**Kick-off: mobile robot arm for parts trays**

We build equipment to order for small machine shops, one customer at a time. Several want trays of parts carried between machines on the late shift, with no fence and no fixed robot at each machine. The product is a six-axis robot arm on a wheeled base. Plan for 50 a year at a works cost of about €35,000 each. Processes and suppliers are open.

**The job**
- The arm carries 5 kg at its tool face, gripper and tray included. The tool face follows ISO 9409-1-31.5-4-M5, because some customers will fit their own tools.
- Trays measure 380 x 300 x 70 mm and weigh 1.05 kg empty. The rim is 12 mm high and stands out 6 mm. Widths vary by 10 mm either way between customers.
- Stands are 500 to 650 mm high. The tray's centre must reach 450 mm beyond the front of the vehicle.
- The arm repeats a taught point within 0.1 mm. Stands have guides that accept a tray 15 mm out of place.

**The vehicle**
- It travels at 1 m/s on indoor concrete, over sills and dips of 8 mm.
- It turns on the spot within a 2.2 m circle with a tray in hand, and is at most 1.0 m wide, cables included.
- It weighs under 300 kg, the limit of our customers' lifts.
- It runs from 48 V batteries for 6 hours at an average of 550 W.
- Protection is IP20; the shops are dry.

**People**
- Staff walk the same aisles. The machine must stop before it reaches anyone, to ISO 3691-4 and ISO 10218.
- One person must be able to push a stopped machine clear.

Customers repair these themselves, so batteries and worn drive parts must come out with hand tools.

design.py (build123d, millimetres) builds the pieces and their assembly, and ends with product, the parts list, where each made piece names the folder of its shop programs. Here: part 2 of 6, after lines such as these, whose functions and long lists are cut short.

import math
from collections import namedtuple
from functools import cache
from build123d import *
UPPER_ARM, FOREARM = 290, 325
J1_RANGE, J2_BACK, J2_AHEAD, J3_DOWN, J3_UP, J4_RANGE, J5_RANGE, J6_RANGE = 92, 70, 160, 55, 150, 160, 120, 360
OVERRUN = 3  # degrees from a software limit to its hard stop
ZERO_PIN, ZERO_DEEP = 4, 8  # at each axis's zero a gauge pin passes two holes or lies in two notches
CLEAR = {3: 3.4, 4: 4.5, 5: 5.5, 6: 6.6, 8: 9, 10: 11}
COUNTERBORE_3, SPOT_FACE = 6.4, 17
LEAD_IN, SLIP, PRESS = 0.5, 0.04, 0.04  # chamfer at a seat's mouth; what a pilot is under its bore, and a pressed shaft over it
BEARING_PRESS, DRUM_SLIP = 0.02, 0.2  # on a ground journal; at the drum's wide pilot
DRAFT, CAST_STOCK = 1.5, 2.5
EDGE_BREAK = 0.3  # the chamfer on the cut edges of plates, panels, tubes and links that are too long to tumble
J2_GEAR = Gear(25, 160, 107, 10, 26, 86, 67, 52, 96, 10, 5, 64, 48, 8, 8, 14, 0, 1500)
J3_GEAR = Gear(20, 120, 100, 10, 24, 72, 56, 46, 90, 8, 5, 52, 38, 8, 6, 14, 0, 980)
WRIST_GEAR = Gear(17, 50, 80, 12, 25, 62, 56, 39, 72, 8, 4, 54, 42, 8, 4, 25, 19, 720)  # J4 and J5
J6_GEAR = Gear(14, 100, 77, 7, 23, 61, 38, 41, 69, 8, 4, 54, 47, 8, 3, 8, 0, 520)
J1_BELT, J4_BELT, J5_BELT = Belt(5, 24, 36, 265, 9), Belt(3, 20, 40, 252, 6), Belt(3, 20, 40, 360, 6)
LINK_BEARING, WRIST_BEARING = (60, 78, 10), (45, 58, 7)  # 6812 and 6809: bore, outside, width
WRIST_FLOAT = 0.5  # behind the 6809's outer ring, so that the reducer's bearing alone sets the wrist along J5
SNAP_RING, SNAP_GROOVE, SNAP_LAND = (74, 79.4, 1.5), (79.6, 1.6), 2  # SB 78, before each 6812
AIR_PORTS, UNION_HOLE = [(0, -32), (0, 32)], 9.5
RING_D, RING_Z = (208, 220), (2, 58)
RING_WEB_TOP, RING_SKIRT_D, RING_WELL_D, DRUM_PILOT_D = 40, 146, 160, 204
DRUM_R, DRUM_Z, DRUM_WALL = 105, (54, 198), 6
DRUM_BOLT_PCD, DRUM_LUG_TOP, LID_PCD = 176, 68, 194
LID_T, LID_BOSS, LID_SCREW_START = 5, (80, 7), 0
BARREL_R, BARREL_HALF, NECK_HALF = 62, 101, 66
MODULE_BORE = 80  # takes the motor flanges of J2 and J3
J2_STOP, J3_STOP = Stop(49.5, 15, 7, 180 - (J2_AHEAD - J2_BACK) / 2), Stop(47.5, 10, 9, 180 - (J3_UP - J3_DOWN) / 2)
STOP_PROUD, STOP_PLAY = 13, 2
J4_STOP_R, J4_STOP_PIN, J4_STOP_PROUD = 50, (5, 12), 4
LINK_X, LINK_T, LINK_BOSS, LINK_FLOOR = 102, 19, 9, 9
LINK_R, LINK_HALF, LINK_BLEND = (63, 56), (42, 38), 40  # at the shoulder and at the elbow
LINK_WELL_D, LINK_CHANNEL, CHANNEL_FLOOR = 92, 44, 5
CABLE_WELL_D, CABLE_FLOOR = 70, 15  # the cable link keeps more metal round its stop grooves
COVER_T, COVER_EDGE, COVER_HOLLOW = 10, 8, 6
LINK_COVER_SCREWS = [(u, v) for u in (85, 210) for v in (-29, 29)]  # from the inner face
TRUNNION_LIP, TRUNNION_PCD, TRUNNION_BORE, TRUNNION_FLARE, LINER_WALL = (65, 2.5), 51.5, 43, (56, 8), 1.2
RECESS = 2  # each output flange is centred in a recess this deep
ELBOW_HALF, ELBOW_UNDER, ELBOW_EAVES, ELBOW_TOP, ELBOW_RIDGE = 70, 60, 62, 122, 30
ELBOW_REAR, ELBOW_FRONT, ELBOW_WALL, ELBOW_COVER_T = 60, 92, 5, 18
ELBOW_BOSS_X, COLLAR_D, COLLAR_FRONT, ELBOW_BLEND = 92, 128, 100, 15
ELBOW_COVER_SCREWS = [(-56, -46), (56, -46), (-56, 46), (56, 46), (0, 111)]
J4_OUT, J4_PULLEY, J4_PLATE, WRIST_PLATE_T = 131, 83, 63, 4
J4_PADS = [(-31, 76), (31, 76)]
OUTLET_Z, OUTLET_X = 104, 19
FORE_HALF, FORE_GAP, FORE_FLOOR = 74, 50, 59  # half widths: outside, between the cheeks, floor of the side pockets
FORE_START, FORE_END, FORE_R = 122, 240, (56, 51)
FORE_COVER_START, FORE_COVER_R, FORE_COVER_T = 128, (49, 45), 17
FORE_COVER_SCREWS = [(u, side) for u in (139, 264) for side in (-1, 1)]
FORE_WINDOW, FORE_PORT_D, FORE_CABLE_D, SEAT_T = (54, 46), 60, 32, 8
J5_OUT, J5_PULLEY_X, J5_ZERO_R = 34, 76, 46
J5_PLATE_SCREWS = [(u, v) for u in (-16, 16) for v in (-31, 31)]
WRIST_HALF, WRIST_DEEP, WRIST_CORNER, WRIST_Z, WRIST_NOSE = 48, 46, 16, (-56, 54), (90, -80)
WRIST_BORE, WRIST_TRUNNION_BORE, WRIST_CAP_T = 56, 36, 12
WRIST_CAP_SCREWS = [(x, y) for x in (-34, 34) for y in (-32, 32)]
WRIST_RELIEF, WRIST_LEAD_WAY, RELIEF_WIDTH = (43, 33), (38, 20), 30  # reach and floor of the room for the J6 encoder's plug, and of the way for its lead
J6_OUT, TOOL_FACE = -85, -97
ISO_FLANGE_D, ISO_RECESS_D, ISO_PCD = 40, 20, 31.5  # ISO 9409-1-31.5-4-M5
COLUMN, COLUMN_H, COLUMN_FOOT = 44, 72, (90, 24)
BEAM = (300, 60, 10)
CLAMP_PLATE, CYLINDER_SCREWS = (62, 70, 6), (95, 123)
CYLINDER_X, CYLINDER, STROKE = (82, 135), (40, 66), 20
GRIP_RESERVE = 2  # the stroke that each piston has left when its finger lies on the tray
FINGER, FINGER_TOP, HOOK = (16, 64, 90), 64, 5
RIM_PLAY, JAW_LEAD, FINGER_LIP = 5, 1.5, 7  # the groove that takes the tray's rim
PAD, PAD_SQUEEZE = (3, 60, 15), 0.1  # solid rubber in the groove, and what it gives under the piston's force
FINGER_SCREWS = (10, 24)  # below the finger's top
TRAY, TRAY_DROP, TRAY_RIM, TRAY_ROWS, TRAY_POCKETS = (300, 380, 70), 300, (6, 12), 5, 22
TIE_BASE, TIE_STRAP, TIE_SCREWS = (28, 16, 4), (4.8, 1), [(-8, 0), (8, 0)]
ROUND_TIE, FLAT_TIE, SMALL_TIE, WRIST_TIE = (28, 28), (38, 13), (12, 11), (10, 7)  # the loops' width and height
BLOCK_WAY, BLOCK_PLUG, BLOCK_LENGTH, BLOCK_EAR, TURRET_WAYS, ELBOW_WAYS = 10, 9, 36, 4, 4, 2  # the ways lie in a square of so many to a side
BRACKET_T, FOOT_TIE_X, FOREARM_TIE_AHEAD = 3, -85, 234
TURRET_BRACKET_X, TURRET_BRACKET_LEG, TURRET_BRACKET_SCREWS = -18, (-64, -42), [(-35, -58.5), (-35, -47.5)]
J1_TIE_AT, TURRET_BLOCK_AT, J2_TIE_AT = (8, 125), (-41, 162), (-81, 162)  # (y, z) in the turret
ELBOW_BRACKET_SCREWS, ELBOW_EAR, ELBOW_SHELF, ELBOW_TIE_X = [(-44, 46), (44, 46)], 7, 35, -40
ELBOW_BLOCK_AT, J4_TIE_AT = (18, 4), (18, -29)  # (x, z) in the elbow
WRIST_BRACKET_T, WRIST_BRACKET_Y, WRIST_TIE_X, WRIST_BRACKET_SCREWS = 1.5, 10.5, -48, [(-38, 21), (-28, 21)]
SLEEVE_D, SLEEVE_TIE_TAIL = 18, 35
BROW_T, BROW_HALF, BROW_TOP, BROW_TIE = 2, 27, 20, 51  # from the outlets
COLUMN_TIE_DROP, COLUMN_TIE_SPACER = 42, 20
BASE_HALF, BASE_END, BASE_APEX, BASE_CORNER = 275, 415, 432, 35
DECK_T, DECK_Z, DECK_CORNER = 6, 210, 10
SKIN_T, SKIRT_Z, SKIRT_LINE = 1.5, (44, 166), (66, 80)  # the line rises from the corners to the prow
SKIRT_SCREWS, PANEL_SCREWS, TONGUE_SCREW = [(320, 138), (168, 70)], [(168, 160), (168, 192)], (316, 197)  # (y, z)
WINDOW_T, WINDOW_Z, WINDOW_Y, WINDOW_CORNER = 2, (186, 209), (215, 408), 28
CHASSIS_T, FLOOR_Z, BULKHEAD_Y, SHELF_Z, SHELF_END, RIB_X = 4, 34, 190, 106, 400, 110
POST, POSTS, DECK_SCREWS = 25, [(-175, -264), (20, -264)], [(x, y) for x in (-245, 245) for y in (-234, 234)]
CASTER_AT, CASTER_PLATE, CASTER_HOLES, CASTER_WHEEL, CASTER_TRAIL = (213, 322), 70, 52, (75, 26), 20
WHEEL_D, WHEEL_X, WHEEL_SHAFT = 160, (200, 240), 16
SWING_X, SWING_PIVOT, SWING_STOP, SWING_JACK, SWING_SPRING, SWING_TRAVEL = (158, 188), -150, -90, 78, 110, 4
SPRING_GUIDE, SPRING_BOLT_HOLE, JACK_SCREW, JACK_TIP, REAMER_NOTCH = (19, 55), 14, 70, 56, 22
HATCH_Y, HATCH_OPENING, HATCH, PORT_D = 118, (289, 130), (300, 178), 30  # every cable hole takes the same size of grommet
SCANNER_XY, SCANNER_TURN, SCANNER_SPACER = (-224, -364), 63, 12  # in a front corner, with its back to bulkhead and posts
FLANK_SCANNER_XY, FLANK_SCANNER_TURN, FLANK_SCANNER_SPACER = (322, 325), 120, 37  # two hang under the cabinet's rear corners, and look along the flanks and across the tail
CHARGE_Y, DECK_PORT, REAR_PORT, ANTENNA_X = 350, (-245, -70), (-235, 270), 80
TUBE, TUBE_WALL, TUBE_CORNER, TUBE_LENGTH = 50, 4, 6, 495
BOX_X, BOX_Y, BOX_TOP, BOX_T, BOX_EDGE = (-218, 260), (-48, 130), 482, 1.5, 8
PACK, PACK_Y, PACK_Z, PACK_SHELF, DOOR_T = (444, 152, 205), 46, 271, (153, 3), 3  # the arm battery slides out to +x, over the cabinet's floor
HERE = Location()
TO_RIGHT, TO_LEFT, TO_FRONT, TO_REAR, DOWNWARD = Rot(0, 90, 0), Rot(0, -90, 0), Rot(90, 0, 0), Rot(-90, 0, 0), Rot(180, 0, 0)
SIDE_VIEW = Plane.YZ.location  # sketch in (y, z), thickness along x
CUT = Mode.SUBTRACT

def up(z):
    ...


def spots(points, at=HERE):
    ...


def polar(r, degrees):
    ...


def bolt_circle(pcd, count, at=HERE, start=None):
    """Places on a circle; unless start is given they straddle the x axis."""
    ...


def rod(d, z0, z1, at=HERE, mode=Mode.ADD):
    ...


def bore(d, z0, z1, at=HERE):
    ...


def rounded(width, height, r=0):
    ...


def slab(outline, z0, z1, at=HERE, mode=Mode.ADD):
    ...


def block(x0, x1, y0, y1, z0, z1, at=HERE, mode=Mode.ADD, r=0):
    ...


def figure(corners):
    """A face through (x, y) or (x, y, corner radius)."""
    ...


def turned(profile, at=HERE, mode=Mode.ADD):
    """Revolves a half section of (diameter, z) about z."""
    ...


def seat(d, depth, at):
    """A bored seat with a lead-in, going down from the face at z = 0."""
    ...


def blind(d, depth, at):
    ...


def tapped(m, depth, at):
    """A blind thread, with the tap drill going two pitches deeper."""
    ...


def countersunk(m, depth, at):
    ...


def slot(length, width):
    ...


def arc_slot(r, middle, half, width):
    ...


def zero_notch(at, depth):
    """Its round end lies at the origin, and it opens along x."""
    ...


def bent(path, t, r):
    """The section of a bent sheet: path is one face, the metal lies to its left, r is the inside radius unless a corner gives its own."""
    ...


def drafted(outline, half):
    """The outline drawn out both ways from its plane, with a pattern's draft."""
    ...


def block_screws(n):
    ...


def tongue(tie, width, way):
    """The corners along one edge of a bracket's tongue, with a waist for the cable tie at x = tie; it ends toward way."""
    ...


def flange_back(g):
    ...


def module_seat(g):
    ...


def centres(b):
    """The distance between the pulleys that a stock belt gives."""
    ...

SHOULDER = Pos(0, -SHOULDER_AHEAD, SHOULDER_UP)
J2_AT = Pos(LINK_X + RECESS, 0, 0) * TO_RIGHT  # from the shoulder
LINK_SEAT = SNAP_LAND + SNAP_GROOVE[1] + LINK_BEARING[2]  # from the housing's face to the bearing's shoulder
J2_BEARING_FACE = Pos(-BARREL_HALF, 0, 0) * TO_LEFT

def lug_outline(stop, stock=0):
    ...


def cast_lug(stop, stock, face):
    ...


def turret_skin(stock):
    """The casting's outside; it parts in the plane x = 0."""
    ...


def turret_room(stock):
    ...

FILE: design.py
def direct_joint_seats(g, at, end, bearing_face, stop):
    """What J2 and J3 share: the motor flange's seat on one side, the ball bearing's, the stop lug and the zero hole on the other."""
    seat(g.flange_d + 1, end - module_seat(g), at * up(end))
    seat(MODULE_BORE, 17, at * up(module_seat(g)))
    tapped(g.case_m, 10, bolt_circle(g.case_pcd, g.case_n, at * up(module_seat(g))))
    seat(LINK_BEARING[1], LINK_SEAT, bearing_face)
    bore(SNAP_GROOVE[0], -SNAP_LAND - SNAP_GROOVE[1], -SNAP_LAND, bearing_face)
    bore(LINK_BEARING[1] - 6, -30, 0, bearing_face)
    slab(lug_outline(stop), 0, STOP_PROUD, bearing_face)
    blind(ZERO_PIN, ZERO_DEEP, bearing_face * Pos(stop.r, 0))


def make_turret():
    stock = CAST_STOCK
    with BuildPart() as turret:
        add(turret_skin(stock))
        add(turret_room(stock), mode=CUT)
        bore(2 * DRUM_R + 2, DRUM_Z[0] - 9, DRUM_Z[0])
        bore(2 * DRUM_R + 2, DRUM_Z[1], DRUM_Z[1] + 2 * stock + 0.5)
        turned([(DRUM_PILOT_D - DRUM_SLIP, DRUM_Z[0]), (2 * DRUM_R + 2, DRUM_Z[0]), (2 * DRUM_R + 2, RING_Z[1] + 0.3), (DRUM_PILOT_D - DRUM_SLIP, RING_Z[1] + 0.3)], mode=CUT)
        bore(2 * BARREL_R + 2, BARREL_HALF, BARREL_HALF + 2 * STOP_PROUD, [SHOULDER * TO_RIGHT, SHOULDER * TO_LEFT])
        bore(SPOT_FACE, DRUM_LUG_TOP, DRUM_LUG_TOP + 3, bolt_circle(DRUM_BOLT_PCD, 4))
        bore(CLEAR[8], DRUM_Z[0], DRUM_LUG_TOP, bolt_circle(DRUM_BOLT_PCD, 4))
        tapped(4, 9, bolt_circle(LID_PCD, 4, up(DRUM_Z[1]), LID_SCREW_START))
        direct_joint_seats(J2_GEAR, SHOULDER * J2_AT, BARREL_HALF - LINK_X - RECESS, SHOULDER * J2_BEARING_FACE, J2_STOP)
    return turret.part


def make_turret_lid():
    boss_d, boss_h = LID_BOSS
    with BuildPart() as lid:
        turned([(0, 0), (2 * DRUM_R, 0), (2 * DRUM_R, LID_T - 2), (2 * DRUM_R - 4, LID_T), (boss_d, LID_T), (boss_d, LID_T + boss_h - 2), (boss_d - 4, LID_T + boss_h), (0, LID_T + boss_h)])
        countersunk(4, LID_T, bolt_circle(LID_PCD, 4, up(LID_T), LID_SCREW_START))
    return lid.part


TURRET_BRACKET = Pos(TURRET_BRACKET_X, 0, 0) * SIDE_VIEW
J1_TIE, TURRET_BLOCK, J2_TIE = TURRET_BRACKET * Pos(*J1_TIE_AT) * Rot(0, 0, 90), TURRET_BRACKET * Pos(*TURRET_BLOCK_AT), TURRET_BRACKET * Pos(*J2_TIE_AT)


def make_turret_bracket():
    """Stands on the ring, clear of motor and belt, and carries the connector block between two ties."""
    t, (y0, y1), floor = BRACKET_T, TURRET_BRACKET_LEG, RING_WEB_TOP
    (rise_y, rise_z), (block_y, z), (neck_y, _) = J1_TIE_AT, TURRET_BLOCK_AT, J2_TIE_AT
    with BuildPart() as bracket:
        slab(bent([(TURRET_BRACKET_SCREWS[0][0] - 8, floor), (TURRET_BRACKET_X, floor), (TURRET_BRACKET_X, floor + 4 * t)], t, t), -y1, -y0, TO_FRONT)
        slab(figure([(y0, floor + 3 * t), (y1, floor + 3 * t), (y1, floor + 24), (rise_y + 10, rise_z - 16, 4), (rise_y + 10, rise_z + 16, 4), (block_y + 9, z + 33, 4), (block_y - 9, z + 33, 4),
                     (neck_y - 14, z + 10, 4), (neck_y - 14, z - 10, 4), (y0, rise_z - 16)]), -t, 0, TURRET_BRACKET)
        bore(CLEAR[4], floor, floor + t, spots(TURRET_BRACKET_SCREWS))
        bore(4, -t, 0, spots(TIE_SCREWS, J1_TIE) + spots(TIE_SCREWS, J2_TIE) + spots(block_screws(TURRET_WAYS), TURRET_BLOCK))
    return bracket.part


# ================================================================ upper arm: J2 is the z axis, J3 lies along x, the inner face is z = 0
LINK_ENDS = [Pos(0, 0, 0), Pos(UPPER_ARM, 0, -LINK_BOSS)]


def link_outline(inset=0):
    with BuildSketch() as outline:
        Polygon((0, inset - LINK_HALF[0]), (UPPER_ARM, inset - LINK_HALF[1]), (UPPER_ARM, LINK_HALF[1] - inset), (0, LINK_HALF[0] - inset), align=None)
        Circle(LINK_R[0] - inset)
        with Locations((UPPER_ARM, 0)):
            Circle(LINK_R[1] - inset)
        fillet(outline.vertices().filter_by_position(Axis.X, 10, UPPER_ARM - 10), LINK_BLEND + inset)
    return outline.sketch


LINK_BOSS_D, LINK_SLOT = 2 * LINK_R[1] - 0.4, (UPPER_ARM - 2 * LINK_R[0], LINK_CHANNEL)


def link_body(well_d, floor):
    """Both links: a dumbbell with a well at each joint and a cable channel between them."""
    slab(link_outline(), 0, LINK_T)
    rod(LINK_BOSS_D, 0, LINK_BOSS, LINK_ENDS[1])
    for end in LINK_ENDS:
        bore(well_d, LINK_FLOOR, LINK_T + LINK_BOSS, end)
    block(0, UPPER_ARM, -LINK_CHANNEL / 2, LINK_CHANNEL / 2, floor, LINK_T, mode=CUT)
    slab(slot(*LINK_SLOT), CHANNEL_FLOOR, LINK_T, Pos(UPPER_ARM / 2, 0), CUT)
    bore(CLEAR[3], 0, LINK_T, spots(LINK_COVER_SCREWS))
    bore(COUNTERBORE_3, 0, 4, spots(LINK_COVER_SCREWS))


def make_drive_link():
    with BuildPart() as link:
        link_body(LINK_WELL_D, LINK_FLOOR)
        for g, end in zip((J2_GEAR, J3_GEAR), LINK_ENDS):
            seat(g.out_d, RECESS, end * DOWNWARD)
            bore(CLEAR[g.out_m], 0, LINK_FLOOR, bolt_circle(g.out_pcd, g.out_n, end))
    return link.part


def stop_sweep(stop, travel):
    """Half the angle of a lug's groove: its travel and overrun, the lug itself, and a buffer in each end."""
    return travel / 2 + OVERRUN + stop.half + 2 * math.degrees(math.asin((stop.width + STOP_PLAY / 2) / 2 / stop.r))


STOP_GROOVES = [(J2_STOP, 180, stop_sweep(J2_STOP, J2_AHEAD + J2_BACK)), (J3_STOP, 180, stop_sweep(J3_STOP, J3_UP + J3_DOWN))]  # in the cable link's frame
LINK_ZEROS = [end * Pos(stop.r, 0) for end, stop in zip(LINK_ENDS, (J2_STOP, J3_STOP))]
LINK_TIE = Pos(UPPER_ARM / 2, 0, CHANNEL_FLOOR)


def stop_groove(stop, middle, half):
    return arc_slot(stop.r, middle, half, stop.width + STOP_PLAY)


def buffer_places(stop, middle, half, at):
    return spots([polar(stop.r, middle + side * half) for side in (-1, 1)], at)


@cache
def make_buffer(stop):
    with BuildPart() as buffer:
        rod(stop.width + STOP_PLAY - 0.1, 0, STOP_PROUD)
    return buffer.part


def make_cable_link():
    with BuildPart() as link:
        link_body(CABLE_WELL_D, CABLE_FLOOR)
        for end, groove in zip(LINK_ENDS, STOP_GROOVES):
            seat(LINK_BEARING[0], RECESS, end * DOWNWARD)
            bore(TRUNNION_BORE, 0, LINK_FLOOR, end)
            bore(CLEAR[4], 0, LINK_FLOOR, bolt_circle(TRUNNION_PCD, 6, end))
            slab(stop_groove(*groove), 0, STOP_PROUD, end, CUT)
        bore(ZERO_PIN, 0, LINK_T + LINK_BOSS, LINK_ZEROS)
        bore(4, -CHANNEL_FLOOR, 0, spots(TIE_SCREWS, LINK_TIE))
    return link.part


@cache
def make_link_cover():
    with BuildPart() as cover:
        slab(link_outline(), 0, COVER_T)
        fillet(cover.faces().sort_by(Axis.Z)[-1].edges(), COVER_EDGE)
        for end in LINK_ENDS:
            bore(LINK_WELL_D, 0, COVER_HOLLOW, Pos(end.position.X, 0))
        block(0, UPPER_ARM, -LINK_CHANNEL / 2, LINK_CHANNEL / 2, 0, COVER_HOLLOW, mode=CUT)
        tapped(3, 6, spots(LINK_COVER_SCREWS, up(0) * DOWNWARD))
    return cover.part


TRUNNION_SHOULDER = BARREL_HALF - LINK_X - LINK_SEAT  # from the link's inner face
TRUNNION_END = TRUNNION_SHOULDER - TRUNNION_LIP[1]


@cache
def make_link_trunnion(stock=0):
    """A hollow stub axle. Its lip lies behind the bearing's inner ring and the link is screwed to its end, so the link can't come off. stock is left for grinding."""
    (inside, _, width), (flare_d, flare), lip, c = LINK_BEARING, TRUNNION_FLARE, TRUNNION_LIP[0], LEAD_IN
    journal, pilot, shoulder, end = inside + BEARING_PRESS + stock, inside - SLIP, TRUNNION_SHOULDER, TRUNNION_END
    with BuildPart() as trunnion:
        turned([(TRUNNION_BORE, RECESS), (pilot - 2 * c, RECESS), (pilot, RECESS - c), (pilot, shoulder + width + 1), (journal, shoulder + width), (journal, shoulder),
                (lip, shoulder), (lip, end), (flare_d, end), (TRUNNION_BORE, end + flare)])
        tapped(4, 7, bolt_circle(TRUNNION_PCD, 6, up(RECESS)))
    return trunnion.part


@cache
def make_trunnion_liner():
    """Bonded in the trunnion: the harness slides on its flare and rounded rim, and touches no metal edge."""
    (flare_d, flare), outside, end, top = TRUNNION_FLARE, TRUNNION_BORE - 0.2, TRUNNION_END, LINK_FLOOR + 2
    inside, flare_d = outside - 2 * LINER_WALL, flare_d - 0.2
    with BuildPart() as liner:
        turned([(outside, top, 0.5), (outside, end + flare), (flare_d, end), (flare_d, end - 1), (flare_d - 2, end - 1, 1), (inside, end + flare - 0.6, 8), (inside, top, 0.6)])
    return liner.part


def make_wrist_trunnion(stock=0):
    """A hollow stub axle: its flange lies on z = 0, the spigot fills the cheek and the journal enters the bearing. stock is left for grinding."""
    g, (bearing, _, width), inside, c, t = WRIST_GEAR, WRIST_BEARING, WRIST_TRUNNION_BORE, LEAD_IN, 4
    journal, wall, tip = bearing + BEARING_PRESS + stock, FORE_FLOOR - FORE_GAP, WRIST_HALF - FORE_FLOOR - width
    with BuildPart() as trunnion:
        turned([(inside + 2, t), (g.flange_d, t), (g.flange_d, 0), (g.pilot_d - SLIP, 0), (g.pilot_d - SLIP, c - wall), (g.pilot_d - SLIP - 2 * c, -wall),
                (bearing + 3, -wall), (bearing + 3, tip + width), (journal, tip + width), (journal, tip + c), (journal - 2 * c, tip), (inside + 2, tip), (inside, tip + 1), (inside, t - 1)])
        bore(CLEAR[4], 0, t, bolt_circle(g.case_pcd, 4))
    return trunnion.part


# ================================================================ elbow: J3 is the x axis, J4 points to -y
J3_AT = Pos(LINK_X - LINK_BOSS + RECESS, 0, 0) * TO_RIGHT
J3_BEARING_FACE = Pos(-ELBOW_BOSS_X, 0, 0) * TO_LEFT
J4_AT = TO_FRONT * up(J4_OUT)
ELBOW_BACK = TO_FRONT * up(-ELBOW_REAR)  # x across, y up, z ahead
J4_STOP = TO_FRONT * Pos(0, -J4_STOP_R, COLLAR_FRONT)
J4_ZERO, J4_ZERO_DEEP = TO_FRONT * Rot(0, 0, -90) * Pos(COLLAR_D / 2, 0, COLLAR_FRONT), 5
OUTLETS = TO_FRONT * Pos(0, OUTLET_Z, ELBOW_FRONT)
ELBOW_TIE = Pos(ELBOW_TIE_X, 0, ELBOW_SHELF)
ELBOW_BLOCK, J4_TIE = (ELBOW_BACK * Pos(*at) * Rot(0, 0, 90) for at in (ELBOW_BLOCK_AT, J4_TIE_AT))
BROW = OUTLETS * Pos(0, BROW_TOP) * TO_FRONT * Rot(0, 0, 90)  # x ahead, z down


def elbow_outline(inset):
    """The gabled section (x, z); ridge and keel are crowned for the draft."""
    half, under, ridge = ELBOW_HALF - inset, inset - ELBOW_UNDER, ELBOW_RIDGE - inset / 2
    crown = math.tan(math.radians(DRAFT))
    side = [(half, under + half * crown, 16 - inset), (half, ELBOW_EAVES - inset / 3, 60 - inset), (ridge, ELBOW_TOP - inset - ridge * crown, 16 - inset)]
    return figure([(0, under, 150 - inset), *side, (0, ELBOW_TOP - inset, 150 - inset), *[(-x, z, r) for x, z, r in side[::-1]]])


def elbow_skin(stock):
    with BuildPart() as skin:
        slab(elbow_outline(0), -ELBOW_REAR - 2 * stock, ELBOW_FRONT + 2 * stock, TO_FRONT)
        fillet(skin.faces().sort_by(Axis.Y)[0].edges(), ELBOW_BLEND)
        rod(COLLAR_D + 4, ELBOW_FRONT - 12, COLLAR_FRONT + 2 * stock, TO_FRONT)
        turned([(0, ELBOW_HALF - 20), (2 * LINK_R[1] + 2, ELBOW_HALF - 20), (2 * LINK_R[1], ELBOW_BOSS_X + stock), (0, ELBOW_BOSS_X + stock)], [TO_RIGHT, TO_LEFT])
        fillet(skin.edges(Select.NEW), 4)
        cast_lug(J3_STOP, stock, J3_BEARING_FACE)
    return skin.part


def elbow_room(stock):
    seat_x, well, rear = J3_AT.position.X + module_seat(J3_GEAR), J3_GEAR.flange_d + 1, -ELBOW_REAR - 2 * stock
    with BuildPart() as room:
        slab(elbow_outline(ELBOW_WALL), rear, ELBOW_FRONT - ELBOW_WALL, TO_FRONT)
        rod(well + 8, seat_x - 15, ELBOW_HALF, TO_RIGHT, CUT)
        for x, z in ELBOW_COVER_SCREWS:
            out = math.degrees(math.atan2(z, x)) if z < 0 or not x else 90 - math.copysign(90, x)
            block(-6, 20, -6, 6, rear, 14 - ELBOW_REAR, TO_FRONT * Pos(x, z) * Rot(0, 0, out), CUT, r=5.5)
        for x, z in ELBOW_BRACKET_SCREWS:
            block(-6, 20, -6, 6, rear, ELBOW_EAR - ELBOW_REAR, TO_FRONT * Pos(x, z) * Rot(0, 0, 0 if x > 0 else 180), CUT, r=5.5)
        for x, z in J4_PADS:
            block(-6, 36, -6, 6, J4_PLATE + 3, ELBOW_FRONT, TO_FRONT * Pos(x, z) * Rot(0, 0, 0 if x > 0 else 180), CUT, r=5.5)
            bore(11, J4_PLATE - stock, J4_PLATE + 4, TO_FRONT * Pos(x, z))
        rod(WRIST_GEAR.spigot_d - 2 * stock, ELBOW_FRONT - 9, COLLAR_FRONT + 2 * stock, TO_FRONT)
        turned([(0, 0), (MODULE_BORE - 2 * stock, 0), (MODULE_BORE - 2 * stock, seat_x + stock), (well - 2 * stock, seat_x + stock), (well - 2 * stock, ELBOW_BOSS_X + stock), (0, ELBOW_BOSS_X + stock)], TO_RIGHT)
        bearing_x, shoulder = ELBOW_BOSS_X - LINK_SEAT - 3, LINK_BEARING[1] - 6 - 2 * stock
        turned([(0, 0), (well - 4, 0), (well - 4, bearing_x - 5), (well - 14, bearing_x), (shoulder, bearing_x), (shoulder, ELBOW_BOSS_X + stock), (0, ELBOW_BOSS_X + stock)], TO_LEFT)
    return room.part


def make_elbow_housing():
    g, stock = WRIST_GEAR, CAST_STOCK
    with BuildPart() as elbow:
        add(elbow_skin(stock))
        add(elbow_room(stock), mode=CUT)
        block(-ELBOW_BOSS_X, ELBOW_BOSS_X, -COLLAR_FRONT, ELBOW_REAR, -2 * ELBOW_TOP, 2 * ELBOW_TOP, mode=Mode.INTERSECT)
        turned([(COLLAR_D, ELBOW_FRONT), (3 * ELBOW_TOP, ELBOW_FRONT), (3 * ELBOW_TOP, COLLAR_FRONT), (COLLAR_D, COLLAR_FRONT)], TO_FRONT, CUT)
        direct_joint_seats(J3_GEAR, J3_AT, ELBOW_BOSS_X - J3_AT.position.X, J3_BEARING_FACE, J3_STOP)
        seat(g.flange_d + 1, COLLAR_FRONT - J4_OUT - flange_back(g), TO_FRONT * up(COLLAR_FRONT))
        seat(g.spigot_d, 10, J4_AT * up(flange_back(g)))
        bore(g.case_m, -10, 0, bolt_circle(g.case_pcd, g.case_n, J4_AT * up(flange_back(g))))
        tapped(3, 7, spots([(-x, z) for x, z in ELBOW_COVER_SCREWS], ELBOW_BACK * Rot(0, 180, 0)))
        bore(4, 0, ELBOW_EAR, spots(ELBOW_BRACKET_SCREWS, ELBOW_BACK))
        for x, z in J4_PADS:
            bore(SPOT_FACE, J4_PLATE - 3, J4_PLATE, TO_FRONT * Pos(x, z))
            tapped(4, 9, TO_FRONT * Pos(x, z, J4_PLATE) * DOWNWARD)
        blind(J4_STOP_PIN[0], J4_STOP_PIN[1] - J4_STOP_PROUD, J4_STOP)
        zero_notch(J4_ZERO, J4_ZERO_DEEP)
        bore(12, -ELBOW_WALL - 1, 0, OUTLETS)
        bore(UNION_HOLE, -ELBOW_WALL - 1, 0, spots([(-OUTLET_X, 0), (OUTLET_X, 0)], OUTLETS))
    return elbow.part


def shell_cover(outline, hollow, t, edge, wall, screws, boss_d=10):
    """A printed cover that stands on z = 0, with counterbored bosses for M3 screws."""
    with BuildPart() as cover:
        slab(outline, 0, t)
        fillet(cover.faces().sort_by(Axis.Z)[-1].edges(), edge)
        with BuildPart(mode=CUT) as room:
            slab(hollow, 0, t - wall)
            fillet(room.faces().sort_by(Axis.Z)[-1].edges(), edge - wall)
            bore(boss_d, 0, t, spots(screws))
        bore(CLEAR[3], 0, t, spots(screws))
        bore(COUNTERBORE_3, 5, t, spots(screws))
    return cover.part


def make_elbow_cover():
    return shell_cover(elbow_outline(0), elbow_outline(3), ELBOW_COVER_T, 12, 3, ELBOW_COVER_SCREWS, 10)


def make_elbow_bracket():
    """Spans the rear opening."""
    t, (x, z), (tail_x, tail_z) = BRACKET_T, ELBOW_BRACKET_SCREWS[1], J4_TIE_AT
    with BuildPart() as bracket:
        slab(figure([(-x - 6, z - 6), (tail_x - 23, z - 6), (tail_x - 23, tail_z - 15, 4), (tail_x + 23, tail_z - 15, 4), (tail_x + 23, z - 16), (x + 6, z - 6), (x + 6, z + 7, 2), (-x - 6, z + 7, 2)]), -t, 0, ELBOW_BACK)
        slab(bent([(ELBOW_REAR, z), (ELBOW_REAR, ELBOW_SHELF), (0, ELBOW_SHELF)], t, 2.5), -x - 6, ELBOW_TIE_X + 15, SIDE_VIEW)
        slab(rounded(30, 22, 3), -t, 0, ELBOW_TIE)
        bore(CLEAR[4], -t, 0, spots(ELBOW_BRACKET_SCREWS, ELBOW_BACK))
        bore(4, -t, 0, spots(TIE_SCREWS, ELBOW_TIE) + spots(TIE_SCREWS, J4_TIE) + spots(block_screws(ELBOW_WAYS), ELBOW_BLOCK))
    return bracket.part


def make_sleeve_bracket():
    """The brow over the outlets, clamped by the two air unions; the sleeve hangs under its tongue, above the forearm's sweep."""
    t, edge = BROW_T, [(3 * BROW_T, BROW_HALF), (5 * BROW_T, BROW_HALF), *tongue(BROW_TIE, SLEEVE_D, 1)]
    with BuildPart() as bracket:
        slab(bent([(-12, 0), (BROW_TOP, 0), (BROW_TOP, 4 * t)], t, t), -BROW_HALF, BROW_HALF, OUTLETS * SIDE_VIEW)
        slab(figure(edge + [(x, -y, *r) for x, y, *r in edge[::-1]]), 0, t, BROW)
        bore(17, 0, t, OUTLETS)
        bore(UNION_HOLE, 0, t, spots([(-OUTLET_X, 0), (OUTLET_X, 0)], OUTLETS))
    return bracket.part


# ================================================================ forearm: as the elbow; in its side faces x runs ahead from the elbow
WRIST = Pos(0, -FOREARM, 0)
SIDES = [Plane((0, 0, 0), (0, -1, 0), (side, 0, 0)).location for side in (1, -1)]
J5_AT = SIDES[0] * Pos(FOREARM, 0, J5_OUT) * DOWNWARD
J5_MOTOR_AHEAD = FOREARM - centres(J5_BELT)
J5_ZERO, FOREARM_ZERO = SIDES[1] * Pos(FOREARM - J5_ZERO_R, 0, FORE_FLOOR), J4_ZERO * up(1) * DOWNWARD
FOREARM_TIE = SIDES[1] * Pos(FOREARM_TIE_AHEAD, 0, FORE_FLOOR)


def forearm_outline(start, radii, corner):
    """Square at the elbow, round at the wrist."""
    lean = math.degrees(math.asin((radii[0] - radii[1]) / (FOREARM - start)))
    x, y = polar(radii[1], 90 - lean)
    with BuildSketch() as outline:
        with BuildLine():
            ThreePointArc((FOREARM + x, -y), (FOREARM + radii[1], 0), (FOREARM + x, y))
            Polyline((FOREARM + x, y), (start, radii[0]), (start, -radii[0]), (FOREARM + x, -y))
        make_face()
        fillet(outline.vertices().group_by(Axis.X)[0], corner)
    return outline.sketch


def fore_pocket_outline(inset=0):
    """The pocket under each cover, with a boss for two of its screws."""
    with BuildSketch() as outline:
        add(forearm_outline(FORE_COVER_START + 20 + inset, (FORE_COVER_R[0] - 5 - inset, WRIST_GEAR.flange_d / 2 + 1 - inset), 10 - inset))
        with Locations(*fore_cover_screws()[2:]):
            Circle(5 + inset, mode=CUT)
        fillet(outline.vertices().filter_by_position(Axis.X, FORE_END, FOREARM - 20), 9 - inset)
    return outline.sketch


def forearm_skin(stock):
    with BuildPart() as skin:
        add(drafted(SIDES[0] * forearm_outline(FORE_START, FORE_R, 18), FORE_HALF + stock))
        fillet(skin.edges().group_by(Axis.X)[0] + skin.edges().group_by(Axis.X)[-1], 5)
        turned([(0, COLLAR_FRONT + 1 - 2 * stock), (COLLAR_D, COLLAR_FRONT + 1 - 2 * stock), (COLLAR_D, FORE_START - 4, 10), (2 * FORE_R[0] - 12, FORE_START + 34), (0, FORE_START + 34)], TO_FRONT)
        fillet(skin.edges(Select.NEW), 4)
    return skin.part


def stop_lug(stock):
    """Inside the collar; it meets the buffer on the elbow past each end of J4's range."""
    with BuildPart(mode=Mode.PRIVATE) as lug:
        block(-10, 10, J4_STOP_R - 5, COLLAR_D / 2 + 2, COLLAR_FRONT + 1 - 2 * stock, FORE_START + 6, TO_FRONT, r=3)
    return lug.part


def forearm_room(stock):
    g, wall = WRIST_GEAR, FORE_FLOOR - FORE_GAP
    with BuildPart() as room:
        block(wall - FORE_FLOOR, FORE_FLOOR - wall, 9 - FORE_R[0], FORE_R[0] - 9, J4_OUT + SEAT_T + 2, FORE_END - 6, TO_FRONT, r=8)
        rod(FORE_PORT_D - 2 * stock, FORE_END - 7, FORE_END, TO_FRONT)
        block(-FORE_GAP, FORE_GAP, -2 * FORE_R[0], 2 * FORE_R[0], FORE_END, FOREARM + 2 * FORE_R[1], TO_FRONT)
        turned([(0, COLLAR_FRONT + 1 - 2 * stock), (COLLAR_D - 14, COLLAR_FRONT + 1 - 2 * stock), (COLLAR_D - 14, FORE_START - 7), (g.flange_d + 4, J4_OUT - RECESS - 4), (g.flange_d - 6, J4_OUT - RECESS - 2),
                (FORE_CABLE_D - 2 * stock, J4_OUT - RECESS - 2), (FORE_CABLE_D - 2 * stock, FORE_END), (0, FORE_END)], TO_FRONT)
        add(stop_lug(stock), mode=CUT)
    return room.part


def fore_cover_screws():
    return [(u, v * (FORE_COVER_R[0] - 9 if u < FORE_END else FORE_COVER_R[1] - 6)) for u, v in FORE_COVER_SCREWS]

def make_forearm():
    g, stock = WRIST_GEAR, CAST_STOCK
    with BuildPart() as forearm:
        add(forearm_skin(stock))
        add(forearm_room(stock), mode=CUT)
        block(-FORE_HALF, FORE_HALF, -2 * FOREARM, -COLLAR_FRONT - 1, -FOREARM, FOREARM, mode=Mode.INTERSECT)
        bore(g.pilot_d + 8, COLLAR_FRONT, J4_OUT - RECESS, TO_FRONT)
        seat(g.out_d, RECESS, J4_AT * up(-RECESS) * DOWNWARD)
        bore(FORE_CABLE_D, 0, SEAT_T, J4_AT)
        bore(g.out_pcd + 8, SEAT_T, SEAT_T + 4, J4_AT)
        bore(CLEAR[g.out_m], 0, SEAT_T, bolt_circle(g.out_pcd, g.out_n, J4_AT))
        bore(FORE_PORT_D, FORE_END - 7, FORE_END + 1, TO_FRONT)
        for side in SIDES:
            slab(fore_pocket_outline(), FORE_FLOOR, FORE_HALF, side, CUT)
            slab(rounded(*FORE_WINDOW, 8), FORE_GAP - 1, FORE_FLOOR, side * Pos(J5_MOTOR_AHEAD, 0), CUT)
            seat(g.pilot_d, FORE_FLOOR - FORE_GAP + 1, side * Pos(FOREARM, 0, FORE_FLOOR))
            tapped(3, 7, spots(fore_cover_screws(), side * up(FORE_HALF)))
        bore(g.case_m, FORE_GAP - 1, FORE_FLOOR, bolt_circle(g.case_pcd, g.case_n, SIDES[0] * Pos(FOREARM, 0)) + bolt_circle(g.case_pcd, 4, SIDES[1] * Pos(FOREARM, 0)))
        bore(4, FORE_GAP - 3, FORE_FLOOR, spots(J5_PLATE_SCREWS, SIDES[0] * Pos(J5_MOTOR_AHEAD, 0)))
        bore(ZERO_PIN, FORE_GAP - FORE_FLOOR - 1, 0, J5_ZERO)
        tapped(4, 5, spots(TIE_SCREWS, FOREARM_TIE))
        zero_notch(FOREARM_ZERO, J4_ZERO_DEEP)
    return forearm.part


@cache
def make_forearm_cover():
    hollow = forearm_outline(FORE_COVER_START + 3, (FORE_COVER_R[0] - 3, FORE_COVER_R[1] - 3), 11)
    return shell_cover(forearm_outline(FORE_COVER_START, FORE_COVER_R, 14), hollow, FORE_COVER_T, 8, 3, fore_cover_screws(), 11)


def make_port_plug():
    """Snaps into the hole through which the J4 output screws are driven."""
    with BuildPart() as plug:
        turned([(0, 2), (FORE_PORT_D + 6, 2), (FORE_PORT_D + 6, 0), (FORE_PORT_D, 0), (FORE_PORT_D, -6.1), (FORE_PORT_D + 1, -6.4), (FORE_PORT_D - 1, -9), (FORE_PORT_D - 3, -9), (FORE_PORT_D - 3, 0), (0, 0)])
    return plug.part


# ================================================================ wrist: J5 is the x axis, J6 points down
J6_AT = up(J6_OUT) * DOWNWARD
WRIST_BEARING_FACE = Pos(-WRIST_HALF, 0, 0) * TO_LEFT
WRIST_ZERO = WRIST_BEARING_FACE * Pos(J5_ZERO_R, 0)
NOSE_ZERO, J6_ZERO_DEEP = up(WRIST_NOSE[1]) * Rot(0, 0, 90) * Pos(J6_GEAR.flange_d / 2 - 1, 0) * DOWNWARD, 3
FLANGE_ZERO = up(-RECESS) * Rot(0, 0, -90) * Pos(J6_GEAR.flange_d / 2 - 1, 0) * DOWNWARD


def wrist_outline(inset=0):
    return rounded(2 * (WRIST_HALF - inset), 2 * (WRIST_DEEP - inset), WRIST_CORNER - inset)


def relief_outline(reach):
    return Pos(-reach / 2, 0) * rounded(reach, RELIEF_WIDTH, 6)


def make_wrist_housing():
    g, out = WRIST_GEAR, TO_RIGHT * up(J5_OUT)
    with BuildPart() as wrist:
        slab(wrist_outline(), *WRIST_Z)
        rod(WRIST_NOSE[0], WRIST_NOSE[1], WRIST_Z[0])
        seat(J6_GEAR.flange_d + 1, J6_OUT - module_seat(J6_GEAR) - WRIST_NOSE[1], up(WRIST_NOSE[1]) * DOWNWARD)
        seat(WRIST_BORE, WRIST_Z[1] - WRIST_Z[0], J6_AT * up(module_seat(J6_GEAR)))
        tapped(J6_GEAR.case_m, 9, bolt_circle(J6_GEAR.case_pcd, J6_GEAR.case_n, J6_AT * up(module_seat(J6_GEAR))))
        bore(g.pilot_d + 2, RECESS, WRIST_HALF, out)
        seat(g.out_d, RECESS, out * up(RECESS))
        bore(CLEAR[g.out_m], -J5_OUT, 0, bolt_circle(g.out_pcd, g.out_n, out))
        seat(WRIST_BEARING[1], WRIST_BEARING[2] + WRIST_FLOAT, WRIST_BEARING_FACE)
        bore(WRIST_BEARING[1] - 4, -WRIST_HALF - WRIST_BORE / 2 - 0.5, 0, WRIST_BEARING_FACE)
        for reach, floor in (WRIST_RELIEF, WRIST_LEAD_WAY):
            slab(relief_outline(reach), floor, WRIST_Z[1], mode=CUT)
        tapped(3, 7, spots(WRIST_CAP_SCREWS + WRIST_BRACKET_SCREWS, up(WRIST_Z[1])))
        bore(ZERO_PIN, WRIST_RELIEF[0] - WRIST_HALF - 1, 0, WRIST_ZERO)
        zero_notch(NOSE_ZERO, J6_ZERO_DEEP)
    return wrist.part


def make_wrist_bracket():
    """Hangs beside the encoder's plug."""
    t, y, top, edge = WRIST_BRACKET_T, WRIST_BRACKET_Y, WRIST_Z[1], tongue(WRIST_TIE_X, WRIST_TIE[0], -1)
    (reach, floor), outer, inner, half = WRIST_RELIEF, 1 - WRIST_LEAD_WAY[0], -1 - WRIST_BORE / 2, edge[0][1]
    with BuildPart() as bracket:
        slab(bent([(y, top - 8), (y, top), (WRIST_BRACKET_SCREWS[0][1] + 4.5, top)], t, t), 1 - reach, inner + 5, SIDE_VIEW)
        slab(figure([(inner + 5, top - 6), (1 - reach, top - 6), (1 - reach, floor + 7), (outer, floor + 2), (outer, half, 3), *edge, *[(x, -z, *r) for x, z, *r in edge[::-1]],
                     (inner, -half, 3), (inner, floor - 3), (inner + 5, floor + 2)]), -y, t - y, TO_FRONT)
        bore(CLEAR[3], top, top + t, spots(WRIST_BRACKET_SCREWS))
    return bracket.part


def make_wrist_cap():
    return shell_cover(wrist_outline(), wrist_outline(3), WRIST_CAP_T, 10, 3, WRIST_CAP_SCREWS, 11)


def make_tool_flange():
    """In the J6 output's frame; its face is to ISO 9409-1-31.5-4-M5."""
    g, face, c = J6_GEAR, J6_OUT - TOOL_FACE, LEAD_IN
    with BuildPart() as flange:
        turned([(10, 0), (g.out_d, 0), (g.out_d, c - RECESS), (g.out_d + 2 * c, -RECESS), (g.flange_d - 1, -RECESS), (g.flange_d - 1, 4), (g.flange_d - 3, 5), (ISO_FLANGE_D, 5), (ISO_FLANGE_D, face - c),
                (ISO_FLANGE_D - 2 * c, face), (ISO_RECESS_D + 2 * c, face), (ISO_RECESS_D, face - c), (ISO_RECESS_D, face - 6), (10, face - 6)])
        bore(CLEAR[g.out_m], 0, 5, bolt_circle(g.out_pcd, g.out_n))
        bore(5, 0, face, bolt_circle(ISO_PCD, 4))
        blind(5, 7, Pos(ISO_PCD / 2, 0, face))
        zero_notch(FLANGE_ZERO, J6_ZERO_DEEP)
    return flange.part


# ================================================================ gripper, hanging from the wrist's centre
BEAM_TOP, COLUMN_PILOT = TOOL_FACE - COLUMN_H, (ISO_RECESS_D - 0.1, 5)
CYLINDER_TOP = BEAM_TOP - BEAM[2]
FINGER_AT = Pos(TRAY[0] / 2, 0, CYLINDER_TOP - FINGER_TOP)
FINGER_LEDGE, FINGER_EDGE = -(TRAY_DROP + TRAY_RIM[1] + FINGER_AT.position.Z), 4
FINGER_ROOF, GROOVE_FLOOR = FINGER_LEDGE + TRAY_RIM[1] + RIM_PLAY, PAD[0] - PAD_SQUEEZE
COLUMN_TIE = TO_FRONT * Pos(0, -COLUMN_TIE_DROP, COLUMN / 2) * Rot(0, 0, -90)  # on the column's front, x down


def column_outline(top=0):
    """The foot flares along the beam."""
    half, (foot, flare) = COLUMN / 2, COLUMN_FOOT
    side = [(half, top), (half, flare + 4 - COLUMN_H, 12), (foot / 2, 4 - COLUMN_H), (foot / 2, -COLUMN_H)]
    return figure(side + [(-p[0], *p[1:]) for p in side[::-1]])


def make_gripper_column():
    """The tool face is z = 0."""
    d, h = COLUMN_PILOT
    with BuildPart() as column:
        slab(column_outline(), -COLUMN / 2, COLUMN / 2, TO_FRONT)
        turned([(0, 0), (d, 0), (d, h - LEAD_IN), (d - 2 * LEAD_IN, h), (0, h)])
        bore(CLEAR[5], -COLUMN_H, 0, bolt_circle(ISO_PCD, 4))
        blind(5, 6, Pos(ISO_PCD / 2, 0))
        tapped(4, 8, spots(TIE_SCREWS, COLUMN_TIE))
    return column.part


def make_gripper_beam():
    length, width, t = BEAM
    with BuildPart() as beam:
        slab(rounded(length, width, 4), 0, t)
        bore(CLEAR[5], 0, t, bolt_circle(ISO_PCD, 4))
        for side in (-1, 1):
            slab(slot(CYLINDER_SCREWS[1] - CYLINDER_SCREWS[0] + 24, 8), 0, t, Pos(side * sum(CYLINDER_SCREWS) / 2, 0), CUT)
    return beam.part


@cache
def make_clamp_plate():
    """Clamps a cylinder to the beam's slot, so that the gripper can be set to a tray."""
    with BuildPart() as plate:
        slab(rounded(*CLAMP_PLATE[:2], 3), 0, CLAMP_PLATE[2])
        bore(CLEAR[6], 0, CLAMP_PLATE[2], spots([(x - sum(CYLINDER_SCREWS) / 2, 0) for x in CYLINDER_SCREWS]))
    return plate.part


GUIDE_RODS = [(-13, 10), (-CYLINDER[1] / 2, 8), (13 - CYLINDER[1], 10)]  # height and diameter


@cache
def make_cylinder_body():
    """Its piston stops short of the end cap, so that its whole force bears on the tray; a piloted check valve on the side keeps the air in if the supply fails."""
    (x0, x1), (width, height) = CYLINDER_X, CYLINDER
    with BuildPart() as body:
        block(x0, x1, -width / 2, width / 2, -height, 0)
        block(x0, x1, -1.5, 1.5, -1.5, 1.5, [Pos(0, side * width / 2, z) for side in (-1, 1) for z in (-22, 22 - height)], CUT)
        for z, d in GUIDE_RODS:
            bore(d + 0.1, x0 + 2, x1, up(z) * TO_RIGHT)
        rod(14, width / 2, width / 2 + 8, Pos(x0 + 10, 0, -height / 2) * TO_REAR)
        bore(20, x0 + 6, x0 + 12 + STROKE + 0.1, up(-height / 2) * TO_RIGHT)
        bore(6, -7, 0, spots([(x, 0) for x in CYLINDER_SCREWS]))
    return body.part


def finger_screw_places(at=HERE):
    return [at * Pos(0, 0, -z) * TO_RIGHT for z in FINGER_SCREWS]


@cache
def make_cylinder_slide():
    (x0, x1), (width, height), face = CYLINDER_X, CYLINDER, TRAY[0] / 2
    piston = x0 + 6.05 + GRIP_RESERVE
    with BuildPart() as slide:
        block(x1 + 1 + GRIP_RESERVE, face, 3 - width / 2, width / 2 - 3, -FINGER_TOP - sum(FINGER_SCREWS), -1)
        for z, d in GUIDE_RODS:
            rod(d, piston, face, up(z) * TO_RIGHT)
        rod(19.9, piston, piston + 6, up(-height / 2) * TO_RIGHT)
        bore(5, -10, 0, finger_screw_places(Pos(face, 0, -FINGER_TOP)))
    return slide.part


@cache
def make_finger():
    """Its inner face is x = 0 and its top z = 0; the hook goes under the tray's rim and the lip over it, so that an unevenly filled tray can't tip."""
    (t, width, length), ledge, c = FINGER, FINGER_LEDGE, FINGER_EDGE
    with BuildPart() as finger:
        groove = [(-HOOK, ledge - JAW_LEAD), (JAW_LEAD - HOOK, ledge), (GROOVE_FLOOR, ledge), (GROOVE_FLOOR, FINGER_ROOF), (JAW_LEAD - HOOK, FINGER_ROOF), (-HOOK, FINGER_ROOF + JAW_LEAD)]
        lip = [(-HOOK, FINGER_ROOF + FINGER_LIP), (0, FINGER_ROOF + FINGER_LIP)]
        slab(figure([(0, 0), (t - c, 0), (t, -c), (t, c - length), (t - c, -length), (0, -length), (-HOOK, HOOK - length), *groove, *lip]), -width / 2, width / 2, TO_FRONT)
        bore(CLEAR[5], 0, t, finger_screw_places())
        bore(9.5, t - 6, t, finger_screw_places())
    return finger.part


@cache
def make_finger_pad():
    """Drawn at its free thickness; the friction of the two pads holds the tray along the grooves."""
    t, width, height = PAD
    with BuildPart() as pad:
        block(GROOVE_FLOOR - t, GROOVE_FLOOR, -width / 2, width / 2, FINGER_LEDGE + 1, FINGER_LEDGE + 1 + height)
    return pad.part


def make_tray():
    """Its rim's top is z = 0; five combs stand the parts on edge."""
    (width, length, height), (lip, lip_h), wall = TRAY, TRAY_RIM, 2.5
    inner_w, inner_l = width - 2 * (lip + wall), length - 2 * (lip + wall)
    pitch, step = inner_w / TRAY_ROWS, inner_l / TRAY_POCKETS
    with BuildPart() as tray:
        slab(rounded(width, length, 8), -lip_h, 0)
        slab(rounded(width - 2 * lip, length - 2 * lip, 5), -height, 0)
        slab(rounded(inner_w, inner_l, 3), wall - height, 0, mode=CUT)
        block(-2, 2, -inner_l / 2, inner_l / 2, wall - height, -22, spots([((k - TRAY_ROWS / 2) * pitch, 0) for k in range(1, TRAY_ROWS)]))
        teeth = [(-inner_w / 2, wall - height), (inner_w / 2, wall - height)]
        for k in range(TRAY_ROWS, 0, -1):
            x = (k - TRAY_ROWS / 2) * pitch
            teeth += [(x, -24), (x - 10, -26), (x - 20, -56), (x - pitch + 20, -56), (x - pitch + 10, -26)]
        slab(figure(teeth + [(-inner_w / 2, -24)]), -1.2, 1.2, [Pos(0, (k - TRAY_POCKETS / 2) * step) * TO_FRONT for k in range(1, TRAY_POCKETS)])
    return tray.part


@cache
def make_gland(m):
    """A cable gland; its thread points down from z = 0."""
    with BuildPart() as gland:
        with BuildSketch() as flats:
            RegularPolygon(0.62 * m, 6, major_radius=False)
        slab(flats.sketch, 0, 0.3 * m)
        slab(flats.sketch, 0.5 * m, m)
        turned([(0, -0.45 * m), (m, -0.45 * m), (m, m), (1.15 * m, m), (0.8 * m, 1.3 * m), (0, 1.3 * m)])
        bore(0.6 * m, -m, 2 * m)
    return gland.part


@cache
def make_air_union():
    """A bulkhead union that takes a 4 mm tube at each end; its M9 x 0.75 thread points down from z = 0."""
    with BuildPart() as union:
        with BuildSketch():
            RegularPolygon(5.5, 6, major_radius=False)
        extrude(amount=3)
        turned([(0, -14), (7.5, -14), (7.5, -11), (9, -11), (9, 10), (7, 10), (7, 12), (9, 12), (9, 13), (0, 13)])
        bore(4.1, -14, 13)
    return union.part


# ================================================================ chassis: pieces of the two ends are drawn at the front
FLOOR_TOP, DECK_TOP = FLOOR_Z + CHASSIS_T, DECK_Z + DECK_T
CHASSIS_HALF, SHELF_TOP, AXLE_Z = BASE_HALF - SKIN_T, SHELF_Z + CHASSIS_T, WHEEL_D / 2
ENDS = [HERE, Rot(0, 0, 180)]
SWING_MID = sum(SWING_X) / 2

# Bought units on ears: size, ear thickness and where their screws go.
Unit = namedtuple("Unit", "size ear screws")
WHEEL_DRIVER = Unit((116, 90, 42), 4, [(x, y) for x in (-45, 45) for y in (-52, 52)])
COMPUTER = Unit((116, 90, 62), 4, WHEEL_DRIVER.screws)
PACK_SOCKET = Unit((24, 60, 60), 4, [(0, -38), (0, 38)])
CONTROLLER = Unit((165, 200, 105), 3.5, [(x, y) for x in (-35, 35) for y in (-108, 108)])
POWER_SUPPLY = Unit((85, 150, 110), 3.5, [(0, -83), (0, 83)])
SERVO_DRIVE = Unit((50, 160, 150), 3.5, [(0, -88), (0, 88)])
INVERTER = Unit((320, 180, 95), 4, [(x, y) for x in (-168, 168) for y in (-45, 45)])
COMPRESSOR = Unit((80, 150, 110), 4, [(x, y) for x in (-25, 25) for y in (-83, 83)])
AIR_TANK = Unit((260, 90, 94), 3.5, [(x, y) for x in (-90, 90) for y in (-53, 53)])
VALVE = Unit((90, 30, 36), 3.5, [(-53, 0), (53, 0)])
FUSE = Unit((90, 36, 32), 3.5, VALVE.screws)
SCANNER = Unit((80, 80, 80), 4.5, [polar(47, a) for a in (-70, 0, 70)])
BASE_BATTERY = Unit((250, 125, 160), 4, [(x, y) for x in (-135, 135) for y in (-40, 40)])
TERMINAL_STRIP = Unit((36, 130, 80), 4, [(0, -73), (0, 73)])
DRIVER_AT, COMPUTER_AT, BASE_BATTERY_AT = Pos(-72, -HATCH_Y, FLOOR_Z), Pos(72, -HATCH_Y, FLOOR_Z), Pos(0, HATCH_Y, FLOOR_Z)
HATCH_SCREWS = [(x, y) for x in (-135, -45, 45, 135) for y in (-81, 81)]
HATCHES = [end * Pos(0, -HATCH_Y, FLOOR_Z - CHASSIS_T) for end in ENDS]
SCANNER_AT, CHARGE_AT = Pos(*SCANNER_XY, SHELF_TOP + SCANNER_SPACER) * Rot(0, 0, SCANNER_TURN), Pos(0, CHARGE_Y, FLOOR_Z) * DOWNWARD
FLANK_SCANNERS = [Pos(side * FLANK_SCANNER_XY[0], FLANK_SCANNER_XY[1], DECK_TOP + TUBE - FLANK_SCANNER_SPACER) * Rot(0, 0, 90 + side * FLANK_SCANNER_TURN) * DOWNWARD for side in (1, -1)]
CHARGE_SCREWS, CONTACT_X, CONTACT_SLEEVE = [(-62, 0), (62, 0)], 28, 12


def unit_ears(u):
    xs, ys = zip(*u.screws)
    slab(rounded(max(u.size[0], 2 * max(xs) + 14), max(u.size[1], 2 * max(ys) + 14), 3), 0, u.ear)
    bore(CLEAR[4], 0, u.ear, spots(u.screws))


def make_unit(u, fins=0):
    """A bought box on screw ears, with cooling ribs in its lid."""
    width, depth, height = u.size
    with BuildPart() as unit:
        slab(rounded(width, depth, 3), 0, height)
        unit_ears(u)
        if fins:
            block(-2, 2, 10 - depth / 2, depth / 2 - 10, height - 4, height, spots([((k - (fins - 1) / 2) * (width - 10) / fins, 0) for k in range(fins)]), CUT)
    return unit.part


def make_floor_pan():
    """The wheel wells are open to the sides, so that a wheel comes off behind its panel."""
    wide, narrow, shoulder = CHASSIS_HALF - 2, RIB_X + 14, CASTER_AT[1] - 80
    quarter = [(wide, shoulder, 8), (narrow, shoulder, 12), (narrow, SHELF_END, 8)]
    half = [(x, -y, r) for x, y, r in quarter[::-1]] + quarter
    with BuildPart() as pan:
        slab(figure(half + [(-x, -y, r) for x, y, r in half]), 0, CHASSIS_T)
        for side in (-1, 1):
            block(side * (SWING_X[0] - 2), side * WHEEL_X[1], -60, 60, 0, CHASSIS_T, mode=CUT, r=6)
            block(side * (WHEEL_X[0] - 4), side * (BASE_HALF + 10), -80, 80, 0, CHASSIS_T, mode=CUT, r=6)
            bore(CLEAR[8], 0, CHASSIS_T, Pos(side * SWING_MID, SWING_SPRING))
            bore(CONTACT_SLEEVE + 1, 0, CHASSIS_T, Pos(side * CONTACT_X, CHARGE_Y))
            slab(rounded(*HATCH_OPENING, 4), 0, CHASSIS_T, Pos(0, side * HATCH_Y), CUT)
            bore(4, 0, CHASSIS_T, spots(HATCH_SCREWS, Pos(0, side * HATCH_Y)))
        bore(4, 0, CHASSIS_T, spots(CHARGE_SCREWS, Pos(0, CHARGE_Y)))
    return pan.part


@cache
def make_floor_hatch():
    """One carries the battery, the other the driver and the computer; each has both hole patterns and is lowered out with the robot on stands."""
    with BuildPart() as hatch:
        slab(rounded(*HATCH, 8), 0, CHASSIS_T)
        bore(CLEAR[4], 0, CHASSIS_T, spots(HATCH_SCREWS))
        bore(4, 0, CHASSIS_T, spots(BASE_BATTERY.screws) + [p for at in (DRIVER_AT, COMPUTER_AT) for p in spots(COMPUTER.screws, Pos(at.position.X, 0))])
    return hatch.part


BULKHEAD_PORTS = [(-134, 150), (134, 150), (0, 150), (-134, 70), (134, 70)]  # (x, z)
RIB_PORT = (-BULKHEAD_Y - 50, BULKHEAD_PORTS[-1][1])  # (y, z)


def bulkhead_blank():
    t, y, x = CHASSIS_T, -BULKHEAD_Y, CHASSIS_HALF
    with BuildPart() as bulkhead:
        slab(bent([(-x, y + 44), (-x, y), (x, y), (x, y + 44)], t, t), FLOOR_TOP, DECK_Z - 3 * t + 2)
        slab(bent([(y + t, DECK_Z - 4 * t), (y + t, DECK_Z), (y - 58, DECK_Z)], t, t), 3 * t - x, x - 3 * t, SIDE_VIEW)
        bore(PORT_D, -y - t, -y, spots(BULKHEAD_PORTS, TO_FRONT))
        slab(slot(2 * REAMER_NOTCH, REAMER_NOTCH), -x, x, SIDE_VIEW * Pos(SWING_PIVOT + REAMER_NOTCH / 2, AXLE_Z), CUT)  # lets the drill and reamer reach the swing cheeks
        for u, z in [SKIRT_SCREWS[1], *PANEL_SCREWS]:
            bore(4, -x, x, SIDE_VIEW * Pos(-u, z))
        bore(CLEAR[6], DECK_Z - t, DECK_Z, spots([(u, v) for u, v in DECK_SCREWS if v < 0]))
    return bulkhead.part


@cache
def make_bulkhead():
    """Its side flanges overhang the floor pan, so its lower edges are broken."""
    with BuildPart() as bulkhead:
        add(bulkhead_blank())
        chamfer(bulkhead.edges().group_by(Axis.Z)[0], EDGE_BREAK)
    return bulkhead.part


def caster_screw_places(at=HERE):
    return bolt_circle(CASTER_HOLES * math.sqrt(2), 4, at)


@cache
def make_caster_shelf():
    """Its nose lies close behind the skirt, and takes a knock off it."""
    t, x = CHASSIS_T, CHASSIS_HALF
    flat = x - 3 * t
    with BuildPart() as shelf:
        side = [(flat, -BULKHEAD_Y), (flat, BASE_CORNER - BASE_END - 6), (BASE_HALF - BASE_CORNER - 5, 1.5 - BASE_END)]
        slab(figure([*side, (0, 4 - BASE_APEX), *[(-u, v) for u, v in side[::-1]]]), SHELF_Z, SHELF_TOP)
        slab(bent([(-x, SKIRT_Z[1] - 8), (-x, SHELF_Z), (x, SHELF_Z), (x, SKIRT_Z[1] - 8)], t, t), WINDOW_Y[0] + 15, WINDOW_Y[1] - 40, TO_FRONT)
        for side in (-1, 1):
            bore(CLEAR[6], SHELF_Z, SHELF_TOP, caster_screw_places(Pos(side * CASTER_AT[0], -CASTER_AT[1])))
        bore(4, -CHASSIS_T, 0, spots(SCANNER.screws, SCANNER_AT * up(-SCANNER_SPACER)))
        bore(4, -x, x, SIDE_VIEW * Pos(-SKIRT_SCREWS[0][0], SKIRT_SCREWS[0][1]))
    return shelf.part


@cache
def make_shelf_rib():
    with BuildPart() as rib:
        block(12 - SHELF_END, -BULKHEAD_Y, FLOOR_TOP, SHELF_Z, -CHASSIS_T / 2, CHASSIS_T / 2)
        bore(PORT_D, -CHASSIS_T, CHASSIS_T, Pos(*RIB_PORT))
    return rib.part


@cache
def make_deck_post():
    with BuildPart() as post:
        slab(rounded(POST, POST), 0, DECK_Z - SHELF_TOP)
        tapped(6, 14, up(DECK_Z - SHELF_TOP))
    return post.part


def post_points():
    return POSTS + [(-x, -y) for x, y in POSTS]


def deck_screw_points():
    return DECK_SCREWS + post_points()


DOOR_X = BOX_X[1] - DOOR_T
PACK_AT = Pos(DOOR_X - PACK[0], PACK_Y, PACK_Z)  # the foot of its plug end
PACK_SOCKET_AT = PACK_AT * Pos(-PACK_SOCKET.size[0] / 2, 0)
PACK_PORT = tuple(PACK_SOCKET_AT.position)[:2]
BOX_SCREWS = [(sum(BOX_X) / 2 + x, BOX_Y[1] + 18) for x in (-200, 0, 200)]


def make_deck():
    with BuildPart() as deck:
        end = [(-BASE_HALF, -BASE_END, DECK_CORNER), (0, -BASE_APEX, BASE_CORNER), (BASE_HALF, -BASE_END, DECK_CORNER)]
        slab(figure(end + [(-x, -y, r) for x, y, r in end]), 0, DECK_T)
        countersunk(6, DECK_T, spots(deck_screw_points(), up(DECK_T)))
        bore(4, 0, DECK_T, spots(BOX_SCREWS))
        bore(PORT_D, 0, DECK_T, spots([DECK_PORT, PACK_PORT, REAR_PORT]))
    return deck.part


@cache
def make_grommet(t, d=PORT_D):
    """For a hole in a wall from z = -t to 0."""
    with BuildPart() as grommet:
        turned([(d - 6, 2), (d + 4, 2), (d + 4, 0), (d, 0), (d, -t), (d + 3, -t), (d + 1, -t - 2), (d - 6, -t - 2)])
    return grommet.part
